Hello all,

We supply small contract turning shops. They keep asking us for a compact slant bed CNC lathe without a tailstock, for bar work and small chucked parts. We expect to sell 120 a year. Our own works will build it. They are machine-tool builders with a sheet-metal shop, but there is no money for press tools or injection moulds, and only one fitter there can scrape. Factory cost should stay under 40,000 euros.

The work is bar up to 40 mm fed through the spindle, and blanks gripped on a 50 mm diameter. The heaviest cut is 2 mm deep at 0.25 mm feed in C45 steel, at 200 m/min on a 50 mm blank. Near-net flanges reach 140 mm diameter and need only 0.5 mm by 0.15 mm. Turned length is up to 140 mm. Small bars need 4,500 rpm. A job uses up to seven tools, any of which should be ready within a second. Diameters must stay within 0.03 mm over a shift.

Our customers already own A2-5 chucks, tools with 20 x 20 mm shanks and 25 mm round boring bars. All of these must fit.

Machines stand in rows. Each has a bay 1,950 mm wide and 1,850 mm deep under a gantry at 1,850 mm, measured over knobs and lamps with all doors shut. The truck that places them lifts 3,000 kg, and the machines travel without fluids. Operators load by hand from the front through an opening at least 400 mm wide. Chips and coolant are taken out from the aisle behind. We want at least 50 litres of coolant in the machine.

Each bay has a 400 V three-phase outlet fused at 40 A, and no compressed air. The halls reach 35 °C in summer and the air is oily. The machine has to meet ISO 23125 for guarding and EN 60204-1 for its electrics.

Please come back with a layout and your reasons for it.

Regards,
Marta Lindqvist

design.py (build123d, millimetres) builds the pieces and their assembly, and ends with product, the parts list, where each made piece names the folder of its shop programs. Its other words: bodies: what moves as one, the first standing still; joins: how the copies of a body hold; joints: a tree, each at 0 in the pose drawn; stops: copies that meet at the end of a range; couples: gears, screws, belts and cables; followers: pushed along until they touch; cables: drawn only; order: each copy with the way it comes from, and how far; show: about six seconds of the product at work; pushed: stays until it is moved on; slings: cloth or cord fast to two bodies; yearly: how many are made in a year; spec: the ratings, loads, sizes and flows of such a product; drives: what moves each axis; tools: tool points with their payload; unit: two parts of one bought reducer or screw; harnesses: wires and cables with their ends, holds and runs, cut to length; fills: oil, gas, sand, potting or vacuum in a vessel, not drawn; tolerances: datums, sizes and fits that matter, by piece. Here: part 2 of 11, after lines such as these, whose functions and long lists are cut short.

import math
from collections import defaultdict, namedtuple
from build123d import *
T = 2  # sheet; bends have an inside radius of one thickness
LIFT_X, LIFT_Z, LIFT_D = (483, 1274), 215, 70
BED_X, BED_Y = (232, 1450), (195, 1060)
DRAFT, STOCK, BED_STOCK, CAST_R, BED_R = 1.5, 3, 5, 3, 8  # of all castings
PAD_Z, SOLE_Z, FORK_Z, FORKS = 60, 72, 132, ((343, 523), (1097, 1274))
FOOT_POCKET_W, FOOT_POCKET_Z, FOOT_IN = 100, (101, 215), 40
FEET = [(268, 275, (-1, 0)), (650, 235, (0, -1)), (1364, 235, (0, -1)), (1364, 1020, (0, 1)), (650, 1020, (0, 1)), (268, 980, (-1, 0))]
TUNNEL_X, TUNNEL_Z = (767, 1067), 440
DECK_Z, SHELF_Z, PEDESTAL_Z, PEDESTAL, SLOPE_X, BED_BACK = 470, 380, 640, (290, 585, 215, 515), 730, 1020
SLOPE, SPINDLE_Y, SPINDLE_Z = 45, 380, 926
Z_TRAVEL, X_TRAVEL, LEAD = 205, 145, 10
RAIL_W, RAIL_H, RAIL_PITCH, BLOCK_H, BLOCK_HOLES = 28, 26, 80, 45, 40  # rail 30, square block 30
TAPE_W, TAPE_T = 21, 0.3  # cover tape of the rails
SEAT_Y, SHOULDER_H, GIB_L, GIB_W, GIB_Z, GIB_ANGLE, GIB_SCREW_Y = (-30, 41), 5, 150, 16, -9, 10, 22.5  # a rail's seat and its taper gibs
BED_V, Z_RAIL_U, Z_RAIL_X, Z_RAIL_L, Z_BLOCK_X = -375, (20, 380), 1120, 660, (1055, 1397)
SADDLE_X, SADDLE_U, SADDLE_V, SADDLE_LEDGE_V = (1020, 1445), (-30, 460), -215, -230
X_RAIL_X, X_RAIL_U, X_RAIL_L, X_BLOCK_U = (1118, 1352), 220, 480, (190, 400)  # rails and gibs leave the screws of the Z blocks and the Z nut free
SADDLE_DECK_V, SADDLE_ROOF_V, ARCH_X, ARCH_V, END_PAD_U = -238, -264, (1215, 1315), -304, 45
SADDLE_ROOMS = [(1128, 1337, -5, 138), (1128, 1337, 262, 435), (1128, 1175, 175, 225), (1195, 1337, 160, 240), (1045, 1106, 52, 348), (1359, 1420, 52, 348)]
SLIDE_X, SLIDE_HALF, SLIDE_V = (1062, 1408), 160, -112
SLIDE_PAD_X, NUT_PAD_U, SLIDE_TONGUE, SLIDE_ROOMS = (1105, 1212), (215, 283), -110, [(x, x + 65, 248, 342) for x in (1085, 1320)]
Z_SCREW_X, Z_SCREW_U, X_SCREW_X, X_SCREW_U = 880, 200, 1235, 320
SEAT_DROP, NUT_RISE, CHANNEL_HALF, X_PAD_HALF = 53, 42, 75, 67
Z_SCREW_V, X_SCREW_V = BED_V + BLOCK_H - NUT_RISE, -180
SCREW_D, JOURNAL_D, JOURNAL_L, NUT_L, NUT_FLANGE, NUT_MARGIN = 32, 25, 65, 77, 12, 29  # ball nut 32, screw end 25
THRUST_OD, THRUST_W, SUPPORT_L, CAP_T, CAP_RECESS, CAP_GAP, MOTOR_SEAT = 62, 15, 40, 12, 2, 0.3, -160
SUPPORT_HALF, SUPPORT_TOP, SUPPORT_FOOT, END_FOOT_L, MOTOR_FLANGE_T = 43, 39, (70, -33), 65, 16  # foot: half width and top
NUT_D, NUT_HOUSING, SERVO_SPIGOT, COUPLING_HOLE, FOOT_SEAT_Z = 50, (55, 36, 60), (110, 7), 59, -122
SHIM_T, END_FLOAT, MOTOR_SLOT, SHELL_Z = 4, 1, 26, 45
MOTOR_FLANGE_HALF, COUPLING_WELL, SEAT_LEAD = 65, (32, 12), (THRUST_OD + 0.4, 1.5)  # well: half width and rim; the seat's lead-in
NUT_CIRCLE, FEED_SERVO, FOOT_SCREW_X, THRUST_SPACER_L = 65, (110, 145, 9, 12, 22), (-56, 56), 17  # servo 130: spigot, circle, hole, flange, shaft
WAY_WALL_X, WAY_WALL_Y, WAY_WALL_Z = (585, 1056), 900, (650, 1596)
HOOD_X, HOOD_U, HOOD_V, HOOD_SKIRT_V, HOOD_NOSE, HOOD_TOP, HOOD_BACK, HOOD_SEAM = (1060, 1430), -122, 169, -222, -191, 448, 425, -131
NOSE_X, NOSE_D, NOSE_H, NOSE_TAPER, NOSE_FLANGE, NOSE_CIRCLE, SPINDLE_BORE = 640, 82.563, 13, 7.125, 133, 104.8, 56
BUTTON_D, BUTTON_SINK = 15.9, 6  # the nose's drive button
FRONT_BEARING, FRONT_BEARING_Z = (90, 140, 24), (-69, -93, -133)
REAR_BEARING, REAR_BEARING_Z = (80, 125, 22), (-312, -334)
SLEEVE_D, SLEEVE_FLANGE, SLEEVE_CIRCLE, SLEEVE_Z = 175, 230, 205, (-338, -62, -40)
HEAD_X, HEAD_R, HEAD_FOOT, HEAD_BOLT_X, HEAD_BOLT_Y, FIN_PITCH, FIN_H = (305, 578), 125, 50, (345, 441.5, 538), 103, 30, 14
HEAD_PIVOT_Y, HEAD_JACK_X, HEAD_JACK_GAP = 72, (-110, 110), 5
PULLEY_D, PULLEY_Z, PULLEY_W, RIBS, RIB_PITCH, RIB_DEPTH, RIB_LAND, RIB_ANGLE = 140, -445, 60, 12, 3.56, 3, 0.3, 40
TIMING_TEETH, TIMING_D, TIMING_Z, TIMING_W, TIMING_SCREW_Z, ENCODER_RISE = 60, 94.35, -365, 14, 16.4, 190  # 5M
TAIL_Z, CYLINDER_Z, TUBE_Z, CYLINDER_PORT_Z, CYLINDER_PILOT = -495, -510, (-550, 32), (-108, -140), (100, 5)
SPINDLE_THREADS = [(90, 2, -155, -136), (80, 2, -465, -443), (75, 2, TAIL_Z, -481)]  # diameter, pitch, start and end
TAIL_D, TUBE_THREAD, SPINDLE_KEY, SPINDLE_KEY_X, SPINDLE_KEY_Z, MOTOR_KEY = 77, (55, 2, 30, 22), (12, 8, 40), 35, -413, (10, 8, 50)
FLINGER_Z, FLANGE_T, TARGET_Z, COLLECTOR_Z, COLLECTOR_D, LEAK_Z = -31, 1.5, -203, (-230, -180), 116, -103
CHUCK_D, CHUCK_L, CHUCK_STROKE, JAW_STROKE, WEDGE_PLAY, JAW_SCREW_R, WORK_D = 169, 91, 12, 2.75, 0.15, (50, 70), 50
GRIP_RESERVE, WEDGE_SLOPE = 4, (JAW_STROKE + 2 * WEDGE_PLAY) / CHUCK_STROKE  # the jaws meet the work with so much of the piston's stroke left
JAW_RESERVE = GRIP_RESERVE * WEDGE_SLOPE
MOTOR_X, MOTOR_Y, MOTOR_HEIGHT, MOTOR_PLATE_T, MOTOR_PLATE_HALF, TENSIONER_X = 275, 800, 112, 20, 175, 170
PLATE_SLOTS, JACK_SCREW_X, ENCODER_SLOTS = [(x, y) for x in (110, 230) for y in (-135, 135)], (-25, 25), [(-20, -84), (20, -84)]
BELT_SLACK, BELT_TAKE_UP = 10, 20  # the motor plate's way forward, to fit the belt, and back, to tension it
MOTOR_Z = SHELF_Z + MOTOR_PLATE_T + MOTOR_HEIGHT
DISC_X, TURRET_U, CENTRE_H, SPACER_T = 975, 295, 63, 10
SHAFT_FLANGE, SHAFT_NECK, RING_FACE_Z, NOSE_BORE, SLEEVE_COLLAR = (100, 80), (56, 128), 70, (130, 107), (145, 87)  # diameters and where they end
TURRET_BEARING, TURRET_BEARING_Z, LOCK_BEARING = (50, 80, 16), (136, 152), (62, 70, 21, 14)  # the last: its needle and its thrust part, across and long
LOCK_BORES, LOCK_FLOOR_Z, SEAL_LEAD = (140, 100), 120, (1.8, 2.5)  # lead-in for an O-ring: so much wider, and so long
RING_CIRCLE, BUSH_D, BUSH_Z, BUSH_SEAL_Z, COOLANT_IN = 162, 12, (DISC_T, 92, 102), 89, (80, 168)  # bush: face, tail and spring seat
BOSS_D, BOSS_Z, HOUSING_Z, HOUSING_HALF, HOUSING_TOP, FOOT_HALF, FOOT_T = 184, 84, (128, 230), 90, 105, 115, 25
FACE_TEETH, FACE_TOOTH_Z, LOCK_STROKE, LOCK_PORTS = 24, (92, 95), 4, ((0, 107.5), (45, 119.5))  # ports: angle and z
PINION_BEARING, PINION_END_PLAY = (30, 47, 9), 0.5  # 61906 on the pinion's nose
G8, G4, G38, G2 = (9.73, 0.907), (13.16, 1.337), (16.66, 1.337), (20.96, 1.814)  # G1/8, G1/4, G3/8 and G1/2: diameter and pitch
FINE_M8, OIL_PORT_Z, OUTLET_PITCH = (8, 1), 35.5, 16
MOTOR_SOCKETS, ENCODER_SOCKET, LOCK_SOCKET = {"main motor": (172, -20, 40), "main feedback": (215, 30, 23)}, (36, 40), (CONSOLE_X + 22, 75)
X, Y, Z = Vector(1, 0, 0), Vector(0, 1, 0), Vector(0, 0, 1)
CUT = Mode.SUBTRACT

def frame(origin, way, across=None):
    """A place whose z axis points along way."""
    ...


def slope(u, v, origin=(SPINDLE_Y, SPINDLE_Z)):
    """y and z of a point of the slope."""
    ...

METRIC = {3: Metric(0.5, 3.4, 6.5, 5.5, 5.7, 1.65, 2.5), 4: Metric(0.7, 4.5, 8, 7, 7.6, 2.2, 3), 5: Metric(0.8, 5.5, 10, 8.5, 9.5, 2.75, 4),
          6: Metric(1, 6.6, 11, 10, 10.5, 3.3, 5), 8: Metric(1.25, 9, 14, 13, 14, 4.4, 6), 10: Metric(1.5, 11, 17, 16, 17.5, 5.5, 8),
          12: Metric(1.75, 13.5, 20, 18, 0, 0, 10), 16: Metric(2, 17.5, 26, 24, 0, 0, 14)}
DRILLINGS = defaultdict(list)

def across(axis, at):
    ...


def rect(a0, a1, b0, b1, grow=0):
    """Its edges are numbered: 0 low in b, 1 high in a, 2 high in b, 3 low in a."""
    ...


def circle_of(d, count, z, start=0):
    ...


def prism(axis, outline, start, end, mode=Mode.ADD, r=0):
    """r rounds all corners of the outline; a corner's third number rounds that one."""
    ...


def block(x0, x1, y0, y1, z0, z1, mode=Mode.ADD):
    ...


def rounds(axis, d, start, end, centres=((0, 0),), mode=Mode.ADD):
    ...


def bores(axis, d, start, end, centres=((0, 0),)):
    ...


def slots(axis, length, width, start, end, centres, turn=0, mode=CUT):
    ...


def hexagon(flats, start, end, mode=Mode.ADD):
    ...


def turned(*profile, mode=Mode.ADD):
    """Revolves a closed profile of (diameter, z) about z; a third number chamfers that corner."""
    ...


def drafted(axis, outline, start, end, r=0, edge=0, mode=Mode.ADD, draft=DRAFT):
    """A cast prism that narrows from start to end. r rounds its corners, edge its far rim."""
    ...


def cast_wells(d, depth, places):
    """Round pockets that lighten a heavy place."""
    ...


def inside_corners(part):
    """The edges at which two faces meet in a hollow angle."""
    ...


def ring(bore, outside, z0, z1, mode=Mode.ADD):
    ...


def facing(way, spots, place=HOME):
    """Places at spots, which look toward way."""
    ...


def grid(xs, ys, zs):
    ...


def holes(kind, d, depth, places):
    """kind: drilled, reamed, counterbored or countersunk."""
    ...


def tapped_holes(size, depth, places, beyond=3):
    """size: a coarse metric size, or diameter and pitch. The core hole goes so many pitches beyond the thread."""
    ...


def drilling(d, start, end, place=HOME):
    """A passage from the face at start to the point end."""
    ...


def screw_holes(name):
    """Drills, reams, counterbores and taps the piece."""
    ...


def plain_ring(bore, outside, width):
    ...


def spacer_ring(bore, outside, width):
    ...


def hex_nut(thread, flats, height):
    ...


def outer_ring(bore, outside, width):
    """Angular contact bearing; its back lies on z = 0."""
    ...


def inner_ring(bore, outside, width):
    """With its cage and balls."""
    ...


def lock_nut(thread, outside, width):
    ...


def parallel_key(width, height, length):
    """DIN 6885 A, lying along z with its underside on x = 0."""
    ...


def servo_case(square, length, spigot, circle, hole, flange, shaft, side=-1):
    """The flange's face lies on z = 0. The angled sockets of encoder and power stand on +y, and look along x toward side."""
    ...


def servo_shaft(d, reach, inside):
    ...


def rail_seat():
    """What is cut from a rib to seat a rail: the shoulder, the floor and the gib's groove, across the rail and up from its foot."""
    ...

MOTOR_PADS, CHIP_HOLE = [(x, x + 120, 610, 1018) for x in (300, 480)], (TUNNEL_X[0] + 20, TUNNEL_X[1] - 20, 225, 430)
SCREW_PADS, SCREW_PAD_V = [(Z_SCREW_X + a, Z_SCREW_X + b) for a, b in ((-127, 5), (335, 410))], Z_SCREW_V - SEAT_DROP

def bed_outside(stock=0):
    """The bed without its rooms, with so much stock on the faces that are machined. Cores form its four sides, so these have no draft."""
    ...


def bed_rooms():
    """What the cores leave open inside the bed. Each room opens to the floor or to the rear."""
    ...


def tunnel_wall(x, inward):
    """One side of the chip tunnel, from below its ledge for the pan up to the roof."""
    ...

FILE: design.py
def bed_casting(stock=0):
    (y0, y1), (t0, t1), low = BED_Y, TUNNEL_X, PAD_Z - BED_STOCK
    outside, rooms = bed_outside(stock), bed_rooms()
    with BuildPart() as bed:
        add(outside)
        add(rooms, mode=CUT)
        bores("Y", LIFT_D, y0, y1, [(x, LIFT_Z) for x in LIFT_X])
        for span in (FORKS[0], (t1, FORKS[1][1])):
            prism("Y", rect(*span, low - BED_R, FORK_Z), y0, y1, CUT, r=5)
        prism("Y", [(t0, low), (FORKS[1][0], low), (FORKS[1][0], FORK_Z + 15, BED_R), (t1, FORK_Z + 45, BED_R), *tunnel_wall(t1, -1), *tunnel_wall(t0, 1)[::-1]], y0, y1, CUT)
        prism("Z", rect(*CHIP_HOLE), TUNNEL_Z, DECK_Z, CUT, r=20)
        for x, y, (dx, dy) in FEET:
            side = x if dy else y
            mouth = rect(side - FOOT_POCKET_W / 2, side + FOOT_POCKET_W / 2, *FOOT_POCKET_Z)
            prism("Y" if dy else "X", mouth, (y if dy else x) - FOOT_IN, (y if dy else x) + FOOT_IN, CUT, r=10)
        fillet(inside_corners(bed.part), CAST_R)
    return bed.part


DRILLINGS["Bed"] += holes("drilled", 22, FOOT_POCKET_Z[0] - PAD_Z, facing(-Z, [(x, y, PAD_Z) for x, y, _ in FEET]))


def bed_seats():
    """What is milled along the slope, as sections in y and z: the seats of both rails (rail bed 30) and of the screw's supports."""
    low, high = Z_SCREW_U - CHANNEL_HALF - 10, Z_SCREW_U + CHANNEL_HALF + 6.6
    channel = [(low, SCREW_PAD_V), (high, SCREW_PAD_V), (high + 11, SCREW_PAD_V + 10), (low, SCREW_PAD_V + 10)]
    return [*([slope(u + y, BED_V + z) for y, z in rail_seat()] for u in Z_RAIL_U), [slope(*corner) for corner in channel]]


def make_bed():
    casting = bed_casting()
    with BuildPart() as bed:
        add(casting)
        for seat in bed_seats():
            prism("X", seat, SLOPE_X, BED_X[1], CUT)
        screw_holes("Bed")
    return bed.part


def make_mount_cup():
    with BuildPart() as cup:
        turned((20, 40), (144, 40), (144, 12), (157, 12), (160, 15), (160, 45), (150, 51), (100, PAD_Z), (20, PAD_Z))
    return cup.part


def make_mount_pad():
    with BuildPart() as pad:
        rounds("Z", 143.6, 0, 40)
    return pad.part


def make_mount_stud():
    with BuildPart() as stud:
        rounds("Z", 20, 40, 160)
        block(-6.5, 6.5, -6.5, 6.5, 160, 172)
    return stud.part


def make_mount_washer():
    return plain_ring(21, 37, 3)


def make_mount_nut():
    return hex_nut(20, 30, 18)


# =====================================================================================================================
# Feed axes
# =====================================================================================================================
def rail_section(play=0):
    w, waist, h = RAIL_W / 2 + play, 10.25 + play, RAIL_H
    half = [(w, -play), (w, 0.45 * h), (waist, 0.58 * h), (waist, 0.68 * h), (w, 0.8 * h), (w, 0.95 * h + play), (w - 0.05 * h, h + play)]
    return half + [(-y, z) for y, z in half[::-1]]


def rail_holes(length):
    count = length // RAIL_PITCH
    return [(RAIL_PITCH * (k - (count - 1) / 2), 0, RAIL_H - 12) for k in range(count)]


def guide_rail(name, length):
    with BuildPart() as rail:
        prism("X", rail_section(), -length / 2, length / 2)
        block(-length / 2, length / 2, -TAPE_W / 2, TAPE_W / 2, RAIL_H - TAPE_T, RAIL_H, CUT)
        screw_holes(name)
    return rail.part


def rail_tape(length):
    """Stainless tape over a rail's screw holes, flush with its top, so that no chips gather under the blocks' seals."""
    with BuildPart() as tape:
        block(-length / 2, length / 2, -TAPE_W / 2, TAPE_W / 2, RAIL_H - TAPE_T, RAIL_H)
    return tape.part


def make_z_rail_tape():
    return rail_tape(Z_RAIL_L)


def make_x_rail_tape():
    return rail_tape(X_RAIL_L)


def gib_section():
    w, lean = RAIL_W / 2, math.tan(math.radians(GIB_ANGLE))
    return [(w, GIB_Z + 2), (w + GIB_W + 2 * lean, GIB_Z + 2), (w + GIB_W + (SHOULDER_H - GIB_Z) * lean, SHOULDER_H), (w, SHOULDER_H)]


def make_rail_gib():
    with BuildPart() as gib:  # drawn down, it presses the rail against its shoulder
        prism("X", gib_section(), -GIB_L / 2, GIB_L / 2)
        screw_holes("Rail gib")
    return gib.part


BLOCK_PORT, NUT_PORT = frame((48.7, 0, OIL_PORT_Z), X), Rot(0, 0, -22.5) * frame((40, 0, NUT_FLANGE / 2), X)
for feed in "ZX":
    DRILLINGS[f"{feed} block"] += tapped_holes(6, 7, [BLOCK_PORT], 0)
    DRILLINGS[f"{feed} nut"] += tapped_holes(6, 7, [NUT_PORT], 0)


def guide_block(name):
    with BuildPart() as carriage:
        block(-35, 35, -30, 30, 6, BLOCK_H)
        block(-48.7, 48.7, -29, 29, 6, BLOCK_H - 2)
        prism("X", rail_section(0.15), -50, 50, CUT)
        screw_holes(name)
    return carriage.part


def make_z_rail():
    return guide_rail("Z rail", Z_RAIL_L)


def make_x_rail():
    return guide_rail("X rail", X_RAIL_L)


def make_z_block():
    return guide_block("Z block")


def make_x_block():
    return guide_block("X block")


def thread_length(travel):
    return travel + NUT_L + 2 * NUT_MARGIN


def ball_screw(travel):
    """The motor end's shoulder lies on z = 0; the far one stands back by the stretch shim."""
    end = thread_length(travel)
    with BuildPart() as screw:
        turned((0, -JOURNAL_L - 30), (20, -JOURNAL_L - 30), (20, -JOURNAL_L), (JOURNAL_D, -JOURNAL_L), (JOURNAL_D, 0), (SCREW_D, 0), (SCREW_D, end - SHIM_T),
               (JOURNAL_D, end - SHIM_T), (JOURNAL_D, end + JOURNAL_L), (0, end + JOURNAL_L))
    return screw.part


def ball_nut(name):
    with BuildPart() as nut:
        turned((SCREW_D + 0.4, 0), (80, 0), (80, NUT_FLANGE), (50, NUT_FLANGE), (50, NUT_L), (SCREW_D + 0.4, NUT_L))
        block(-40, 40, -31, 31, 0, NUT_L, Mode.INTERSECT)
        screw_holes(name)
    return nut.part


def make_z_screw():
    return ball_screw(Z_TRAVEL)


def make_x_screw():
    return ball_screw(X_TRAVEL)


def make_z_nut():
    return ball_nut("Z nut")


def make_x_nut():
    return ball_nut("X nut")


def make_nut_housing():
    half, drop, length = NUT_HOUSING
    with BuildPart() as housing:  # nut housing 32
        block(-half, half, -drop, NUT_RISE, NUT_FLANGE, NUT_FLANGE + length)
        bores("Z", NUT_D, 0, NUT_L)
        chamfer(housing.edges().filter_by(GeomType.CIRCLE).sort_by(Axis.Z)[0], 1)
        screw_holes("Nut housing")
    return housing.part


def bearing_block(foot_end, block_end):
    """A foot under the block that holds a pair of thrust bearings; both draw upward from the sole."""
    (half, top), sole = SUPPORT_FOOT, -SEAT_DROP - STOCK
    drafted("Y", rect(-half, half, foot_end, STOCK), sole, top + STOCK, r=5)
    drafted("Y", rect(-SUPPORT_HALF - 1, SUPPORT_HALF + 1, block_end, 2 * STOCK), sole, SUPPORT_TOP, r=6, edge=3)


def thrust_seat(rear, seat=(THRUST_OD, 2 * THRUST_W)):
    """Machines the sole, the foot back to z = rear, the block's face at z = 0 and the bearings' seat, so wide and deep."""
    half, top = SUPPORT_FOOT
    block(-half, half, -SEAT_DROP - STOCK, -SEAT_DROP, rear, 2 * STOCK, CUT)
    block(-half, half, -SEAT_DROP, SUPPORT_TOP, 0, 2 * STOCK, CUT)
    for side in (-1, 1):
        prism("Y", rect(side * (SUPPORT_HALF + 2), side * (half + 20), FOOT_SEAT_Z, 20), top, top + STOCK + CAST_R, CUT, r=10)
    for d, depth in (SEAT_LEAD, seat, (NUT_D, SUPPORT_L + 3 * STOCK)):
        bores("Z", d, -depth, 0)


def motor_bracket_casting():
    sole, inner, back, (half, rim) = -SEAT_DROP - STOCK, MOTOR_SEAT + MOTOR_FLANGE_T, -SUPPORT_L - 2 * STOCK, COUPLING_WELL
    flange = rect(-SUPPORT_FOOT[0], SUPPORT_FOOT[0], MOTOR_SEAT - 2 * STOCK, inner)
    with BuildPart() as bracket:
        bearing_block(inner - 12, inner - 12)
        for side in (-1, 1):
            drafted("Y", flange, sole, side * MOTOR_FLANGE_HALF)
        fillet(inside_corners(bracket.part).filter_by_position(Axis.Y, sole + 1, SUPPORT_TOP + 1), CAST_R)
        prism("X", [(rim, inner + 6), (rim, back - 6), (SUPPORT_TOP + 10, back - 3), (SUPPORT_TOP + 10, inner + 3)], -SUPPORT_HALF - 1, SUPPORT_HALF + 1, CUT, r=8)
        drafted("Y", rect(-half, half, inner + 2, back), SUPPORT_TOP + 1, SUPPORT_FOOT[1], r=4, edge=3, mode=CUT)
    return bracket.part


def make_motor_bracket():
    casting, (spigot, depth), inner = motor_bracket_casting(), SERVO_SPIGOT, MOTOR_SEAT + MOTOR_FLANGE_T + 2 * STOCK
    with BuildPart() as bracket:
        add(casting)
        thrust_seat(MOTOR_SEAT + MOTOR_FLANGE_T)
        split(bisect_by=Plane.XY.offset(MOTOR_SEAT))
        bores("Z", spigot, MOTOR_SEAT, MOTOR_SEAT + depth)  # servo 130 input
        bores("Z", COUPLING_HOLE, MOTOR_SEAT, inner)
        block(-MOTOR_SLOT / 2, MOTOR_SLOT / 2, 0, MOTOR_FLANGE_HALF + 10, MOTOR_SEAT, inner, CUT)  # drawn back by its spigot, the motor lifts out this way
        screw_holes("Motor bracket")
    return bracket.part


def end_support_casting():
    with BuildPart() as support:
        bearing_block(-END_FOOT_L, -SUPPORT_L - 2 * STOCK)
        fillet(inside_corners(support.part), CAST_R)
    return support.part


SLIDING_SEAT = (THRUST_OD + 0.01, 2 * THRUST_W + END_FLOAT)


def make_end_support():
    casting = end_support_casting()
    with BuildPart() as support:  # the stretched screw pulls the outer rings against the cap; when it has grown by its stretch they slide away from it
        add(casting)
        thrust_seat(-END_FOOT_L, SLIDING_SEAT)
        screw_holes("End support")
    return support.part


def make_thrust_cap():
    with BuildPart() as cap:
        prism("Z", rect(-38, 38, -38, 38), 0, CAP_T, r=6)
        turned((0, 0), (NUT_D, 0), (NUT_D, CAP_RECESS), (SCREW_D + 1, CAP_RECESS), (SCREW_D + 1, CAP_T), (0, CAP_T), mode=CUT)
        ring(THRUST_OD - 1, 2 * THRUST_OD, 0, CAP_GAP, CUT)  # on the motor bracket the flange stands clear and the outer rings are clamped; on the end support it seats
        screw_holes("Thrust cap")
    return cap.part


def make_axis_buffer():
    return plain_ring(SCREW_D + 2, 50, 12)


def make_thrust_outer_ring():
    return outer_ring(JOURNAL_D, THRUST_OD, THRUST_W)


def make_thrust_inner_ring():
    return inner_ring(JOURNAL_D, THRUST_OD, THRUST_W)


def make_thrust_spacer():
    return spacer_ring(JOURNAL_D + 0.1, 35, THRUST_SPACER_L)


def make_stretch_shim():
    """Ground 0.015 short of its gap once both supports are dowelled: the far lock nut then stretches the screw with 2 kN."""
    return spacer_ring(JOURNAL_D + 0.1, SCREW_D, SHIM_T)


def make_screw_lock_nut():
    return lock_nut(JOURNAL_D, 38, 12)


def make_coupling():
    with BuildPart() as coupling:
        waves = [(d, 27 + 3 * k + dz) for k in range(5) for d, dz in ((44, 0), (52, 1.5))]
        turned((20, 0), (55, 0), (55, 27), *waves, (44, 42), (55, 42), (55, 69), (22, 69), (22, 42), (38, 42), (38, 27), (20, 27))
        block(0, 28, -0.75, 0.75, 0, 27, CUT)
        block(-28, 28, -0.75, 28, SHELL_Z, 69, CUT)
        screw_holes("Coupling")
    return coupling.part


def make_coupling_shell():
    with BuildPart() as shell:  # the loose half of the hub on the motor's side
        ring(22, 55, SHELL_Z + 0.5, 69)
        block(-28, 28, -28, 0.75, SHELL_Z, 69, CUT)
        screw_holes("Coupling shell")
    return shell.part


def make_z_motor():
    return servo_case(130, 156, *FEED_SERVO, side=1)


def make_x_motor():
    return servo_case(130, 200, *FEED_SERVO)


def make_z_motor_shaft():
    return servo_shaft(22, 55, 105)


def make_x_motor_shaft():
    return servo_shaft(22, 55, 135)


SADDLE_SOLE, SLIDE_SOLE, BLOCK_HALF = BED_V + BLOCK_H, SADDLE_V + BLOCK_H, 30
SLIDE_U = (TURRET_U - SLIDE_HALF, TURRET_U + SLIDE_HALF)


def saddle_casting():
    """It parts at its deck. The right and the upper side have stock, as have the sole, the ribs and the pads."""
    (x0, x1), (u0, u1), deck, low = SADDLE_X, SADDLE_U, SADDLE_DECK_V, SADDLE_SOLE - SHOULDER_H - STOCK
    right, upper, margin = x1 + 2 * STOCK, u1 + 2 * STOCK, CAST_R + 0.5
    with BuildPart() as saddle:
        drafted("Z", rect(x0, right, u0, upper), deck, low, r=6)
        for room in SADDLE_ROOMS:
            drafted("Z", rect(*room), low, SADDLE_ROOF_V, r=20, edge=8, mode=CUT, draft=2)
        cast_wells(30, 56, facing(-Z, grid(Z_BLOCK_X, Z_RAIL_U, [low])))  # between each block's screws
        drafted("Z", rect(*ARCH_X, 60, upper + 30), low, ARCH_V, r=12, edge=8, mode=CUT, draft=2)  # the arch that the oil lines run in
        for x in X_RAIL_X:
            drafted("Z", rect(x - SEAT_Y[1] - 1, x - SEAT_Y[0] + 1, u0 + margin, upper - margin), deck, SADDLE_V + SHOULDER_H + STOCK, r=4)
        drafted("Z", rect(x0 + margin, WAY_WALL_X[1], u0 + margin, upper - margin), deck, SADDLE_LEDGE_V + STOCK, r=4)
        for span in ((u0 + margin, END_PAD_U), (X_SCREW_U - 5, upper - margin)):
            drafted("Z", rect(X_SCREW_X - X_PAD_HALF, X_SCREW_X + X_PAD_HALF, *span), deck, X_SCREW_V - SEAT_DROP + STOCK, r=4)
        fillet(inside_corners(saddle.part), CAST_R)
    return saddle.part


def saddle_seats():
    """What is milled away along u, as sections in x and v."""
    top = SADDLE_V + 3 * SHOULDER_H
    return [*([(x - y, SADDLE_V + z) for y, z in rail_seat()] for x in X_RAIL_X), rect(SADDLE_X[0], WAY_WALL_X[1] + 2, SADDLE_LEDGE_V, top),
            rect(X_SCREW_X - X_PAD_HALF - 5, X_SCREW_X + X_PAD_HALF + 5, X_SCREW_V - SEAT_DROP, top)]


def stepped_sole(start, shoulder, end, sole):
    """What is milled from a sole; the master rail's blocks lie against the step."""
    low = sole - SHOULDER_H - 2 * STOCK
    return [(start, low), (start, sole), (shoulder, sole), (shoulder, sole - SHOULDER_H), (end, sole - SHOULDER_H), (end, low)]


def saddle_sole():
    return stepped_sole(SADDLE_U[0], Z_RAIL_U[1] + BLOCK_HALF, SADDLE_U[1] + 3 * STOCK, SADDLE_SOLE)


def make_saddle():
    (x0, x1), (u0, u1), casting, over = SADDLE_X, SADDLE_U, saddle_casting(), 3 * STOCK
    with BuildPart() as saddle:
        add(casting)
        prism("X", saddle_sole(), x0, x1 + over, CUT)
        for section in saddle_seats():
            prism("Y", section, u0, u1 + over, CUT)
        block(x1, x1 + over, u0, u1 + over, BED_V, 0, CUT)
        block(x0, x1, u1, u1 + over, BED_V, 0, CUT)
        screw_holes("Saddle")
    return saddle.part


SLIDE_EYES = grid((X_SCREW_X, X_SCREW_X + 40), (190, 390), [SLIDE_V])  # for eye bolts; they also hold the casting down while it is milled
DRILLINGS["Cross slide"] += tapped_holes(10, SLIDE_V - X_SCREW_V - NUT_RISE - 4, facing(Z, SLIDE_EYES))


def cross_slide_casting():
    """It parts at its top. Both sides have stock, as have the sole, the nut's pad and the turret's."""
    (x0, x1), (u0, u1), low, roof = SLIDE_X, SLIDE_U, SLIDE_SOLE - SHOULDER_H - STOCK, X_SCREW_V + NUT_RISE + 4
    with BuildPart() as slide:
        drafted("Z", rect(x0 - 2 * STOCK, HOOD_X[1] - T + 2 * STOCK, u0, u1), SLIDE_V, low, r=6)
        drafted("Z", rect(*SLIDE_PAD_X, TURRET_U - FOOT_HALF, TURRET_U + FOOT_HALF, 2), SLIDE_V, STOCK - CENTRE_H - SPACER_T, r=6)
        fillet(slide.faces().filter_by(Axis.Z).sort_by(Axis.Z)[-2].inner_wires()[0].edges(), 5)
        drafted("Z", rect(X_SCREW_X - 62, X_SCREW_X + 62, u0 - 20, u1 + 20), low, roof, r=10, edge=5, mode=CUT, draft=2)
        drafted("Z", rect(X_SCREW_X - 55, X_SCREW_X + 55, *NUT_PAD_U), roof, roof - 4 - STOCK, r=6)
        fillet(inside_corners(slide.part), CAST_R)
        for room in SLIDE_ROOMS:
            drafted("Z", rect(*room), low, roof, r=15, edge=6, mode=CUT, draft=2)
    return slide.part


def slide_sole():
    return stepped_sole(SLIDE_X[0] - 3 * STOCK, X_RAIL_X[1] + BLOCK_HALF, HOOD_X[1] + 3 * STOCK, SLIDE_SOLE)


def make_cross_slide():
    (x0, x1), (u0, u1), casting, nut_v, turret_v = SLIDE_X, SLIDE_U, cross_slide_casting(), X_SCREW_V + NUT_RISE, -CENTRE_H - SPACER_T
    with BuildPart() as slide:
        add(casting)
        prism("Y", slide_sole(), u0, u1, CUT)
        block(x0, HOOD_X[1] - T, u0, u1, SADDLE_V, turret_v, Mode.INTERSECT)
        block(x1, x1 + 60, u0, TURRET_U + SLIDE_TONGUE, SADDLE_V, turret_v, CUT)  # for the apron's cheek
        block(X_SCREW_X - 56, X_SCREW_X + 56, u0, u1, nut_v - STOCK, nut_v, CUT)
        screw_holes("Cross slide")
    return slide.part


def oil_bar(name, ends):
    """Five metering units; the oil comes in, and may go on, at the ends."""
    with BuildPart() as bar:
        block(-55, 55, -10, 10, 0, 16)
        rounds("Y", 11, 10, 24, [(OUTLET_PITCH * k, 8) for k in range(-2, 3)])
        rounds("Y", 8, 24, 32, [(OUTLET_PITCH * k, 8) for k in range(-2, 3)])
        for side in ends:
            rounds("X", 12, side * 55, side * 68, [(0, 8)])
        screw_holes(name)
    return bar.part


def make_saddle_oil_bar():
    return oil_bar("Saddle oil bar", (-1, 1))


def make_slide_oil_bar():
    return oil_bar("Slide oil bar", (1,))


def make_oil_fitting():
    with BuildPart() as fitting:
        rounds("Z", 6, -5, 0)
        hexagon(8, 0, 5)
        rounds("Z", 7, 5, 7)
        hexagon(8, 7, 14)
        bores("Z", 2.5, -5, 14)
    return fitting.part


def make_line_strap():
    with BuildPart() as strap:  # keeps the oil lines in the saddle's arch
        slots("Z", ARCH_X[1] - ARCH_X[0] + 46, 16, 0, T, [(0, 0)], mode=Mode.ADD)
        screw_holes("Line strap")
    return strap.part


# =====================================================================================================================
# Headstock, spindle and chuck
# =====================================================================================================================
HEAD_SOLE, HEAD_MIDDLE, HEAD_ROOM = PEDESTAL_Z - SPINDLE_Z, sum(HEAD_X) / 2, (HEAD_X[0] + 38, HEAD_X[1] - 38, -52, 52)
HEAD_SEATS = (60, 90)  # the lengths over which the cartridge bears, at the rear and in front
BOLT_POCKET_W, BOLT_POCKET_H, BOLT_POCKET_Y, EYE_Z = 50, 120, HEAD_BOLT_Y - 22, HEAD_R - 3
DRILLINGS["Headstock"] += tapped_holes(12, 22, facing(Z, [(HEAD_MIDDLE, 0, EYE_Z)]), 2)  # for an eye bolt DIN 580 M12


def headstock_outside(stock=0):
    """It parts in the upright plane through the spindle; the fins and the bolts' pockets draw to both sides."""
    (x0, x1), lean = HEAD_X, HEAD_R * math.tan(math.radians(DRAFT))
    give, seat = lean * bool(stock), HEAD_SOLE + HEAD_FOOT + STOCK
    ends = [(x0 - stock, -HEAD_R), (x1 + stock, -HEAD_R), (x1 + stock + give, 0), (x1 + stock, HEAD_R), (x0 - stock, HEAD_R), (x0 - stock - give, 0)]
    section = Face(Wire.make_polygon([(x, y, 0) for x, y in ((-4, HEAD_R - FIN_H), (4, HEAD_R - FIN_H), (7, HEAD_R + 1), (-7, HEAD_R + 1))]))
    section = section.fillet_2d(CAST_R, section.vertices().sort_by(Axis.Y)[:2])
    with BuildPart() as groove:  # between two cooling fins
        add([Solid.revolve(section, 180, Axis.X), *(Solid.extrude(side, Z * -90) for side in (section, section.rotate(Axis.X, 180)))])
        prism("X", [(15 - HEAD_R, -60), (HEAD_R - 15, -60), (HEAD_R + 2, -90), (-HEAD_R - 2, -90)], -7, 7, CUT)
    with BuildPart() as head:
        rounds("X", 2 * HEAD_R, x0 - 10, x1 + 10)
        prism("X", [(-HEAD_R, 0), (-HEAD_R, HEAD_SOLE - stock), (0, HEAD_SOLE - stock - give), (HEAD_R, HEAD_SOLE - stock), (HEAD_R, 0)], x0 - 10, x1 + 10)
        prism("Z", ends, HEAD_SOLE - 10, HEAD_R + 10, Mode.INTERSECT)
        with Locations(*[(HEAD_MIDDLE + FIN_PITCH * k, 0, 0) for k in (-3, -2, -1, 1, 2, 3)]):
            add(groove.part, mode=CUT)
        for x in HEAD_BOLT_X:
            for side in (-1, 1):
                drafted("Y", rect(x - BOLT_POCKET_W / 2, x + BOLT_POCKET_W / 2, seat, seat + BOLT_POCKET_H), side * HEAD_R, side * BOLT_POCKET_Y, r=8, edge=4, mode=CUT, draft=2)
    return head.part


def headstock_casting(stock=0):
    (x0, x1), (rear, front), outside = HEAD_X, HEAD_SEATS, headstock_outside(stock)
    relief = Solid.make_cylinder(SLEEVE_D / 2 + 4, x1 - x0 - rear - front, across("X", x0 + rear))
    with BuildPart() as head:
        add(outside)
        bores("X", SLEEVE_D - 2 * stock, x0 - 10, x1 + 10)
        add(relief.fillet(CAST_R, relief.edges().filter_by(GeomType.CIRCLE)), mode=CUT)
        drafted("Z", rect(*HEAD_ROOM), HEAD_SOLE - 10, -HEAD_R, r=25, edge=15, mode=CUT)
    return head.part


def bolt_seat(x):
    """Milled from the side, in x and z."""
    return rect(x - 20, x + 20, HEAD_SOLE + HEAD_FOOT, HEAD_SOLE + HEAD_FOOT + 30)


def make_headstock():
    casting = headstock_casting()
    with BuildPart() as head:
        add(casting)
        for x in HEAD_BOLT_X:
            for side in (-1, 1):
                prism("Y", bolt_seat(x), side * (BOLT_POCKET_Y + 5), side * HEAD_R, CUT, r=6)
        block(HEAD_MIDDLE - FIN_PITCH, HEAD_MIDDLE + FIN_PITCH, -HEAD_R, HEAD_R, EYE_Z, HEAD_R + 1, CUT)
        bores("X", SLEEVE_D + 2, HEAD_X[1] - 2, HEAD_X[1])
        screw_holes("Headstock")
    return head.part


def make_aligning_bar():
    with BuildPart() as bar:  # its two jack screws swing the headstock about the pivot pin until the spindle lies parallel to the Z rails
        block(HEAD_JACK_X[0] - 15, HEAD_JACK_X[1] + 15, -10, 10, 0, 25)
        screw_holes("Aligning bar")
    return bar.part

NOSE_TIP, MOUTH = NOSE_D - 2 * NOSE_H * math.tan(math.radians(NOSE_TAPER)), [(62, NOSE_H), (SPINDLE_BORE, NOSE_H - 120)]
DRILLINGS["Spindle"] += tapped_holes(10, 17, facing(Z, circle_of(NOSE_CIRCLE, 6, 0)[1:])) + holes("reamed", BUTTON_D, BUTTON_SINK, [Pos(NOSE_CIRCLE / 2, 0, 0)])


def threaded_length(d, pitch, start, end, onward):
    """A thread with its lead-in and relief, and the step up to the diameter onward, as a turned profile that rises in z."""
    root, relief = d - 1.5 * pitch, end + 2 * pitch
    return [(d, start, 0.7 * pitch), (d, end), (root, end), (root, relief), (onward, relief, 0.5)]


def make_spindle():
    (front, rear, tail), (key_w, _, key_l), big, small = SPINDLE_THREADS, SPINDLE_KEY, FRONT_BEARING[0], REAR_BEARING[0]
    front_stop, rear_stop = FRONT_BEARING_Z[0] + FRONT_BEARING[2], REAR_BEARING_Z[0] + REAR_BEARING[2]
    with BuildPart() as spindle:  # A2-5 nose, bore taper 1:20
        turned((SPINDLE_BORE, TAIL_Z), *threaded_length(*tail, TAIL_D), (TAIL_D, rear[2]), *threaded_length(*rear, small), (small, rear_stop), (87, rear_stop), (87, front[2]),
               *threaded_length(*front, big), (big, front_stop), (104, front_stop, 0.5), (104, -25), (NOSE_FLANGE, -25, 1), (NOSE_FLANGE, 0, 1), (NOSE_D, 0), (NOSE_TIP, NOSE_H), *MOUTH)
        for seat, z in ((big, front_stop), (small, rear_stop)):  # the grinding wheel's run-outs
            ring(seat - 1, seat + 1, z - 3, z, CUT)
        ring(100, 105, FLINGER_Z - 1.5, FLINGER_Z + 1.5, CUT)  # throws coolant off into the front cap's gutter
        slots("X", key_l, key_w, SPINDLE_KEY_X, small, [(0, SPINDLE_KEY_Z)], 90)
        with Locations((NOSE_CIRCLE / 2, 0, -BUTTON_SINK)):  # the drill's point under the button
            Cone(0, BUTTON_D / 2 - 0.1, 4.7, align=(Align.CENTER, Align.CENTER, Align.MAX), mode=CUT)
        screw_holes("Spindle")
    return spindle.part


def make_drive_button():
    with BuildPart() as button:
        turned((0, -BUTTON_SINK), (BUTTON_D - 0.2, -BUTTON_SINK), (BUTTON_D + 0.02, 1 - BUTTON_SINK), (BUTTON_D + 0.02, 5, 1), (0, 5))
        screw_holes("Drive button")
    return button.part


JACK_HOLES = circle_of(SLEEVE_CIRCLE, 2, SLEEVE_Z[2])
DRILLINGS["Spindle sleeve"] += tapped_holes(10, SLEEVE_Z[2] - SLEEVE_Z[1], facing(Z, JACK_HOLES))  # to jack the cartridge out


def make_spindle_sleeve():
    (rear, seat, front), fit, sliding = SLEEVE_Z, SLEEVE_D - 0.03, REAR_BEARING[1] + 0.01
    with BuildPart() as sleeve:  # the rear bearings slide in it as the spindle warms
        turned((sliding, rear, 1), (SLEEVE_D - 3, rear), (fit, rear + 3), (fit, seat), (SLEEVE_FLANGE, seat, 1), (SLEEVE_FLANGE, front, 1),
               (FRONT_BEARING[1], front, 1), (FRONT_BEARING[1], FRONT_BEARING_Z[2]), (128, FRONT_BEARING_Z[2]), (128, -283), (sliding, -286))
        ring(SLEEVE_D - 1, SLEEVE_D + 1, seat - 3, seat, CUT)  # the grinding wheel's run-out
        screw_holes("Spindle sleeve")
    return sleeve.part


DRILLINGS["Front cap"] += drilling(5, (0, -90, FLINGER_Z), (0, -56, FLINGER_Z))  # drains the gutter into the work room


def make_front_cap():
    with BuildPart() as cap:  # clamps the outer rings; a gutter and a groove make the labyrinth
        turned((104.6, -44), (126, -44), (126, -45), (139.9, -45, 0.5), (139.9, -40), (180, -40), (180, -20, 1), (135, -20), (135, -26), (104.6, -26))
        ring(104, 116, FLINGER_Z - 3, FLINGER_Z + 3, CUT)
        ring(104, 110, -41, -37, CUT)
        screw_holes("Front cap")
    return cap.part


def make_rear_cap():
    rear = SLEEVE_Z[0]
    with BuildPart() as cap:
        turned((89.6, rear - 10, 0.5), (170, rear - 10, 1), (170, rear), (89.6, rear))
        ring(89, 95, rear - 6.5, rear - 3.5, CUT)
        screw_holes("Rear cap")
    return cap.part


def make_front_outer_ring():
    return outer_ring(*FRONT_BEARING)


def make_front_inner_ring():
    return inner_ring(*FRONT_BEARING)


def make_rear_outer_ring():
    return outer_ring(*REAR_BEARING)


def make_rear_inner_ring():
    return inner_ring(*REAR_BEARING)


def make_inner_spacer():
    return spacer_ring(90.1, 104, 16)


def make_outer_spacer():
    return spacer_ring(126, 139.9, 16)  # ground together with the inner one, so that the front cap nips the rings by 0.02


def make_front_lock_nut():
    return lock_nut(90, 120, 20)


def make_rear_lock_nut():
    return lock_nut(80, 105, 18)


TIMING_GAP, TIMING_GAPS = 3.2, circle_of(TIMING_D - 1, TIMING_TEETH, 0)


def timing_rim(inset=0):
    rounds("Z", TIMING_D, inset, TIMING_W - inset)
    bores("Z", TIMING_GAP, 0, TIMING_W, TIMING_GAPS)


def make_encoder_ring():
    with BuildPart() as pulley:  # also the spacer between the rear bearings and the belt pulley
        timing_rim()
        rounds("Z", 89, PULLEY_Z + PULLEY_W - TIMING_Z, REAR_BEARING_Z[1] - TIMING_Z)
        bores("Z", 80.05, -30, 40)
    return pulley.part


DRILLINGS["Encoder pulley"] += tapped_holes(3, 10, facing(Y, [(0, 14, TIMING_SCREW_Z)]))


def make_encoder_pulley():
    with BuildPart() as pulley:
        timing_rim(FLANGE_T)
        rounds("Z", 28, TIMING_W - FLANGE_T, 19.5)
        bores("Z", 10.02, 0, 20)
        screw_holes("Encoder pulley")
    return pulley.part


def make_pulley_flange():
    with BuildPart() as flange:  # keeps the belt on
        ring(60, TIMING_D + 8, 0, FLANGE_T)
        screw_holes("Pulley flange")
    return flange.part


def rib_line(d):
    """The flanks of a PK belt on a pulley of diameter d, as (diameter, z)."""
    first, lean = (PULLEY_W - RIBS * RIB_PITCH) / 2, RIB_DEPTH * math.tan(math.radians(RIB_ANGLE / 2))
    return [(d - 2 * deep, first + RIB_PITCH * k + dz) for k in range(RIBS)
            for deep, dz in ((0, RIB_LAND), (RIB_DEPTH, RIB_LAND + lean), (RIB_DEPTH, RIB_PITCH - RIB_LAND - lean), (0, RIB_PITCH - RIB_LAND))]


SPINDLE_HUB, MOTOR_HUB = (80.02, SPINDLE_KEY[0], 43.3), (38, MOTOR_KEY[0], 22.3)  # bore, the keyway's width and its floor from the axis


def keyway(hub, z0, z1):
    _, width, floor = hub
    block(0, floor, -width / 2, width / 2, z0, z1, CUT)


def belt_pulley(name, hub):
    with BuildPart() as pulley:
        turned((hub[0], 0, 1), (PULLEY_D, 0, 1), *rib_line(PULLEY_D), (PULLEY_D, PULLEY_W, 1), (hub[0], PULLEY_W, 1))
        keyway(hub, 0, PULLEY_W)
        screw_holes(name)
    return pulley.part


def make_spindle_pulley():
    return belt_pulley("Spindle pulley", SPINDLE_HUB)


def make_motor_pulley():
    return belt_pulley("Motor pulley", MOTOR_HUB)  # keyed hub 38


WASHER_RECESS = (40, 5.5)  # diameter and floor


def make_pulley_washer():
    d, floor = WASHER_RECESS
    with BuildPart() as washer:  # bears on the pulley and clears the shaft's end; a pin keeps it from turning
        turned((0, 0), (62, 0, 1), (62, 6), (d, 6), (d, floor), (0, floor))
        screw_holes("Pulley washer")
    return washer.part


def make_lock_washer():
    return plain_ring(13, 19.5, 2.5)


def make_spindle_key():
    return parallel_key(*SPINDLE_KEY)


def endless_belt(section, centres):
    """Round two equal wheels, at the origin and at x = centres."""
    face = Face(Wire.make_polygon([(0, d / 2, z) for d, z in section]))
    half = [Solid.revolve(face, 180, Axis.Z), Solid.extrude(face, X * centres)]
    with BuildPart() as belt:
        add(half + [s.moved(Pos(centres, 0, 0) * Rot(0, 0, 180)) for s in half])
    return belt.part


def make_main_belt():
    ribs = rib_line(PULLEY_D + 0.1)
    return endless_belt([*ribs, (PULLEY_D + 5, ribs[-1][1]), (PULLEY_D + 5, ribs[0][1])], math.hypot(MOTOR_Y - SPINDLE_Y, MOTOR_Z - SPINDLE_Z))


def make_encoder_belt():
    return endless_belt(rect(TIMING_D + 0.04, TIMING_D + 3.5, 2.5, TIMING_W - 2.5), ENCODER_RISE)


def make_main_motor():
    with BuildPart() as motor:  # the shaft's shoulder lies on x = -20
        prism("X", rect(-102, 102, -102, 102), 10, 330, r=30)
        prism("X", rect(-98, 98, -98, 98), 330, 415, r=20)
        bores("X", 160, 411, 415)
        rounds("X", 150, 2, 10)
        block(145, 265, -60, 60, 102, 165)
        for x, y, d in MOTOR_SOCKETS.values():  # M40 and M23 sockets
            rounds("Z", d, 165, 180, [(x, y)])
        rounds("Y", 12, 60, 72, [(170, 133)])  # M12 socket of the fan
        for x in (30, 260):
            block(x, x + 50, -135, 135, -MOTOR_HEIGHT, 18 - MOTOR_HEIGHT)
        bores("X", 45.2, 0, 300)
        screw_holes("Main motor")
    return motor.part


def make_main_motor_shaft():
    with BuildPart() as shaft:
        rounds("X", 38, -80, -20)
        rounds("X", 45, -20, 295)
        slots("Y", MOTOR_KEY[2], MOTOR_KEY[0], 14, 14 + MOTOR_KEY[1], [(-50, 0)], mode=Mode.ADD)
        screw_holes("Main motor shaft")
    return shaft.part


DRAW_SEATS = facing(Y, grid(JACK_SCREW_X, [10], [MOTOR_PLATE_T / 2]))  # the two screws that draw the plate toward the rear hatch
DRILLINGS["Tension block"] += holes("drilled", METRIC[10].clear, 20, DRAW_SEATS)
DRILLINGS["Motor plate"] += tapped_holes(10, 48, facing(Y, grid([TENSIONER_X + x for x in JACK_SCREW_X], [MOTOR_PLATE_HALF], [MOTOR_PLATE_T / 2])))


def make_motor_plate():
    with BuildPart() as plate:
        prism("Z", rect(0, 345, -MOTOR_PLATE_HALF, MOTOR_PLATE_HALF), 0, MOTOR_PLATE_T, r=10)
        slots("Z", BELT_SLACK + BELT_TAKE_UP + 14.5, 14.5, 0, MOTOR_PLATE_T, [(x, y + (BELT_SLACK - BELT_TAKE_UP) / 2) for x, y in PLATE_SLOTS], 90)
        screw_holes("Motor plate")
    return plate.part


def make_tension_block():
    with BuildPart() as bar:
        block(-110, 110, -10, 10, 0, 25)
        screw_holes("Tension block")
    return bar.part


def make_plate_washer():
    return plain_ring(13, 24, 2.5)


def make_jack_nut():
    return hex_nut(10, 16, 8.4)


def make_encoder():
    with BuildPart() as case:  # encoder 58
        turned((10.2, -10), (36, -10), (36, 0), (58, 0), (58, 46), (0, 46), (0, 30), (10.2, 30))
        rounds("Y", 12, 20, ENCODER_SOCKET[1], [(0, ENCODER_SOCKET[0])])  # M12 socket
        screw_holes("Encoder")
    return case.part


def make_encoder_shaft():
    with BuildPart() as shaft:
        rounds("Z", 10, -30, 28)
    return shaft.part


def make_encoder_bracket():
    with BuildPart() as bracket:
        prism("Z", rect(-35, 35, -95, 35), -5, 0, r=8)
        bores("Z", 36.2, -5, 0)  # encoder 58 mount
        slots("Z", 12, METRIC[6].clear, -5, 0, ENCODER_SLOTS, 90)  # the belt's take-up
        screw_holes("Encoder bracket")
    return bracket.part


ADAPTER_SCREWS = [Rot(0, 0, angle) * frame((50, 0, -473), X) for angle in (90, 270)]
DRILLINGS["Cylinder adapter"] += tapped_holes(6, 14, ADAPTER_SCREWS)


def make_cylinder_adapter():
    (d, pitch, _, end), pilot, floor = SPINDLE_THREADS[2], CYLINDER_PILOT[0], CYLINDER_Z + CYLINDER_PILOT[1] + 1
    with BuildPart() as adapter:  # screwed against the spindle's end, centred on its tail and locked by two set screws; its recess centres the cylinder
        turned((57, floor, 1), (pilot, floor), (pilot, CYLINDER_Z, 1), (155, CYLINDER_Z, 1), (155, CYLINDER_Z + 22, 1), (100, CYLINDER_Z + 22), (100, -466, 1),
               (TAIL_D + 0.03, -466, 1), (TAIL_D + 0.03, end + 2), (d, end + 1), (d, TAIL_Z), (57, TAIL_Z))
        ring(d - 1, d + 1, TAIL_Z, TAIL_Z + 2 * pitch, CUT)
        screw_holes("Cylinder adapter")
    return adapter.part


def make_cylinder_body():
    pilot, height = CYLINDER_PILOT[0] - 0.01, CYLINDER_PILOT[1]
    with BuildPart() as body:
        turned((70.1, height), (pilot, height, 0.5), (pilot, 0), (155, 0), (155, -75), (90, -85), (90, -180), (54.2, -180), (54.2, -95), (70.1, -95), (70.1, -65), (110, -65),
               (110, -33), (70.1, -33))
        screw_holes("Cylinder body")
    return body.part


def make_cylinder_piston():
    with BuildPart() as piston:
        turned((55, -15), (70, -15), (70, -45), (109.9, -45), (109.9, -65), (70, -65), (70, -92), (54, -92), (54, TARGET_Z + 3), (80, TARGET_Z + 3),
               (80, TARGET_Z - 3), (46, TARGET_Z - 3), (46, -40), (55, -40))
    return piston.part


def make_oil_distributor():
    with BuildPart() as housing:
        ring(90.1, 112, -180, -87)
        block(-20, 20, -100, -50, -145, -128)
        rounds("Y", 24, 50, 75, [(0, z) for z in CYLINDER_PORT_Z])
        bores("Y", G4[0], 62, 75, [(0, z) for z in CYLINDER_PORT_Z])
        rounds("Y", 30, -75, -50, [(0, LEAK_Z)])
        bores("Y", G2[0], -75, -62, [(0, LEAK_Z)])
        screw_holes("Oil distributor")
    return housing.part


CHUCK_SWITCHES = [frame((side * (COLLECTOR_D / 2 - 1), 0, TARGET_Z + z), X * side) for side, z in ((1, GRIP_RESERVE), (-1, CHUCK_STROKE))]  # gripping and open
COLLECTOR_DRAIN = frame((0, 2 - COLLECTOR_D / 2, COLLECTOR_Z[0] + 17), -Y)
DRILLINGS["Coolant collector"] += holes("counterbored", 16, 1, [p * Pos(0, 0, 1) for p in CHUCK_SWITCHES]) + tapped_holes(FINE_M8, 14, CHUCK_SWITCHES)
DRILLINGS["Coolant collector"] += holes("counterbored", 26, 2, [COLLECTOR_DRAIN * Pos(0, 0, 2)]) + tapped_holes(G38, 14, [COLLECTOR_DRAIN])  # G3/8 port


def make_coolant_collector():
    rear, front = COLLECTOR_Z
    with BuildPart() as cup:  # catches what runs back through the draw tube, and holds the switches over the piston's disc
        turned((48, rear, 1), (COLLECTOR_D, rear, 1), (COLLECTOR_D, front), (91, front), (91, rear + 6), (48, rear + 6))
        screw_holes("Coolant collector")
    return cup.part


def make_proximity_switch():
    with BuildPart() as switch:  # its face lies on z = 0
        turned((0, 0), (8, 0, 0.5), (8, 34), (6.5, 34), (6.5, 40), (0, 40))
    return switch.part


def make_switch_nut():
    return hex_nut(8, 13, 4)


def make_switch_box():
    with BuildPart() as box:  # two M8 sockets on top, an M12 at its end
        prism("Z", rect(-35, 35, -15, 15), 0, 16, r=4)
        rounds("Z", 10, 16, 20, [(-10, 0), (10, 0)])
        rounds("X", 12, 35, 47, [(0, 8)])
        screw_holes("Switch box")
    return box.part


def make_cylinder_stay():
    with BuildPart() as stay:
        prism("X", rect(-20, 20, -338, -68), T, T + 6, r=5)
        screw_holes("Cylinder stay")
    return stay.part


def make_draw_tube():
    rear, front = TUBE_Z
    with BuildPart() as tube:  # M55 x 2 at both ends
        turned((45, rear, 1), (TUBE_THREAD[0], rear, 1.5), (TUBE_THREAD[0], front, 1.5), (45, front, 1))
    return tube.part


def jaw_section(play=0):
    half = [(17 + play, 58 - play), (17 + play, 66 + play), (13 + play, 66 + play), (13 + play, CHUCK_L + 1)]
    return half + [(-y, z) for y, z in half[::-1]]


def wedge_prong(top, play=0):
    lean = (top - 36) * WEDGE_SLOPE
    return [(35.5 - play, 36), (43.5 + play, 36), (43.5 + play - lean, top), (35.5 - play - lean, top)]


def make_chuck_body():
    with BuildPart() as way:
        prism("X", jaw_section(0.03), 0, CHUCK_D)
    with BuildPart() as body:  # A2-5 chuck
        turned((NOSE_D + 0.01, 0), (CHUCK_D, 0), (CHUCK_D, CHUCK_L - 2), (CHUCK_D - 4, CHUCK_L), (45, CHUCK_L), (45, 57), (89, 57), (89, 15), (NOSE_D - 3.74, 15))
        with PolarLocations(0, 3):
            add(way.part, mode=CUT)
            with Locations((33, 0, 57)):
                Box(22, 14, 4, mode=CUT)
        bores("Z", 16.3, 0, 6.5, [(NOSE_CIRCLE / 2, 0)])
        screw_holes("Chuck body")
    return body.part


def make_chuck_wedge():
    with BuildPart() as prong:
        prism("Y", wedge_prong(72), -6, 6)
    with BuildPart() as wedge:
        turned((55, 16), (66, 16), (66, 26), (88.9, 26), (88.9, 36), (45, 36), (45, TUBE_Z[1]), (55, TUBE_Z[1]))
        with PolarLocations(0, 3):
            add(prong.part)
    return wedge.part


SERRATION, SERRATIONS = 1, [26.5 + 1.5 * k for k in range(39)]  # depth and places; 1.5 x 60 degrees


def serrations(height, places):
    """Ridges across the jaws' joint."""
    z, half = CHUCK_L + 1, [(SERRATION - h) * math.tan(math.radians(30)) for h in (0, height)]
    corners = dict.fromkeys([(-half[0], z), (half[0], z), (half[1], z + height), (-half[1], z + height)])
    return [Solid.extrude(Face(Wire.make_polygon([(x + dx, -13, h) for dx, h in corners])), Y * 26) for x in places]


def make_master_jaw():
    with BuildPart() as jaw:
        prism("X", jaw_section(), 23, 81)
        add(serrations(0.7 * SERRATION, SERRATIONS[:-3]))
        prism("Y", wedge_prong(85, WEDGE_PLAY), -6.1, 6.1, CUT)
        block(36, 81, -6, 6, 84, CHUCK_L + 3, CUT)
        block(36, 81, -9, 9, 74, 84, CUT)
    return jaw.part


def make_jaw_nut():
    with BuildPart() as nut:
        block(41, 79, -8.5, 8.5, 76.5, 84)
        block(41, 79, -5.95, 5.95, 84, CHUCK_L + 4)
        screw_holes("Jaw nut")
    return nut.part


JAW_GROOVE = (12, 5)


def make_top_jaw():
    width, depth = JAW_GROOVE
    with BuildPart() as jaw:  # soft, bored to the work
        block(20, 85, -13, 13, CHUCK_L + 1, CHUCK_L + 30)
        bores("Z", WORK_D, CHUCK_L, CHUCK_L + 30, [(-JAW_RESERVE, 0)])
        block(20, 85, -width / 2, width / 2, CHUCK_L + 1, CHUCK_L + 1 + depth, CUT)
        add(serrations(SERRATION, SERRATIONS), mode=CUT)
        screw_holes("Top jaw")
    return jaw.part


def make_workpiece():
    with BuildPart() as work:
        turned((0, 0), (WORK_D, 0), (WORK_D, 88), (WORK_D - 4, 90), (0, 90))
    return work.part


# =====================================================================================================================
# Turret
# =====================================================================================================================
def port(size, seat, place, depth):
    """A pipe port whose flat seat lies on place, below the skin."""
    return holes("counterbored", seat, 6, [place * Pos(0, 0, 6)]) + tapped_holes(size, depth, [place], 2)


BUSH_X, DOWEL_AT, GEAR_ROOM_Z, PINION_ROOM = -RING_CIRCLE / 2, (0, 57), 192, 48
LOCK_SEATS = [Rot(0, 0, angle) * frame((BOSS_D / 2 - 0.5, 0, z), X) for angle, z in LOCK_PORTS]  # to release and to lock
COOLANT_SEAT, PLUG_SEAT, EYE_SEAT = frame((HOUSING_HALF, *COOLANT_IN), X), *facing(Y, [(BUSH_X, HOUSING_TOP - 1, COOLANT_IN[1]), (0, HOUSING_TOP - 1, 147)])
THRUST_SEAT_Z, PINION_SEAT_Z = GEAR_ROOM_Z - LOCK_BEARING[3], GEAR_ROOM_Z - PINION_BEARING[2]
PINION_BORES = [(PINION_BEARING[1], PINION_SEAT_Z), (PINION_BEARING[1] - 4, PINION_SEAT_Z - 2)]  # the bearing's seat, and a relief under its inner ring; diameter and floor
HOUSING_BORES = [(SLEEVE_COLLAR[0], BOSS_Z, SLEEVE_COLLAR[1]), (LOCK_BORES[0], SLEEVE_COLLAR[1], LOCK_FLOOR_Z), (LOCK_BORES[1], LOCK_FLOOR_Z, 135),
                 (TURRET_BEARING[1], 135, TURRET_BEARING_Z[1]), (72, TURRET_BEARING_Z[1], 155), (LOCK_BEARING[0], 155, THRUST_SEAT_Z), (76, THRUST_SEAT_Z, GEAR_ROOM_Z),
                 (106, GEAR_ROOM_Z, HOUSING_Z[1])]
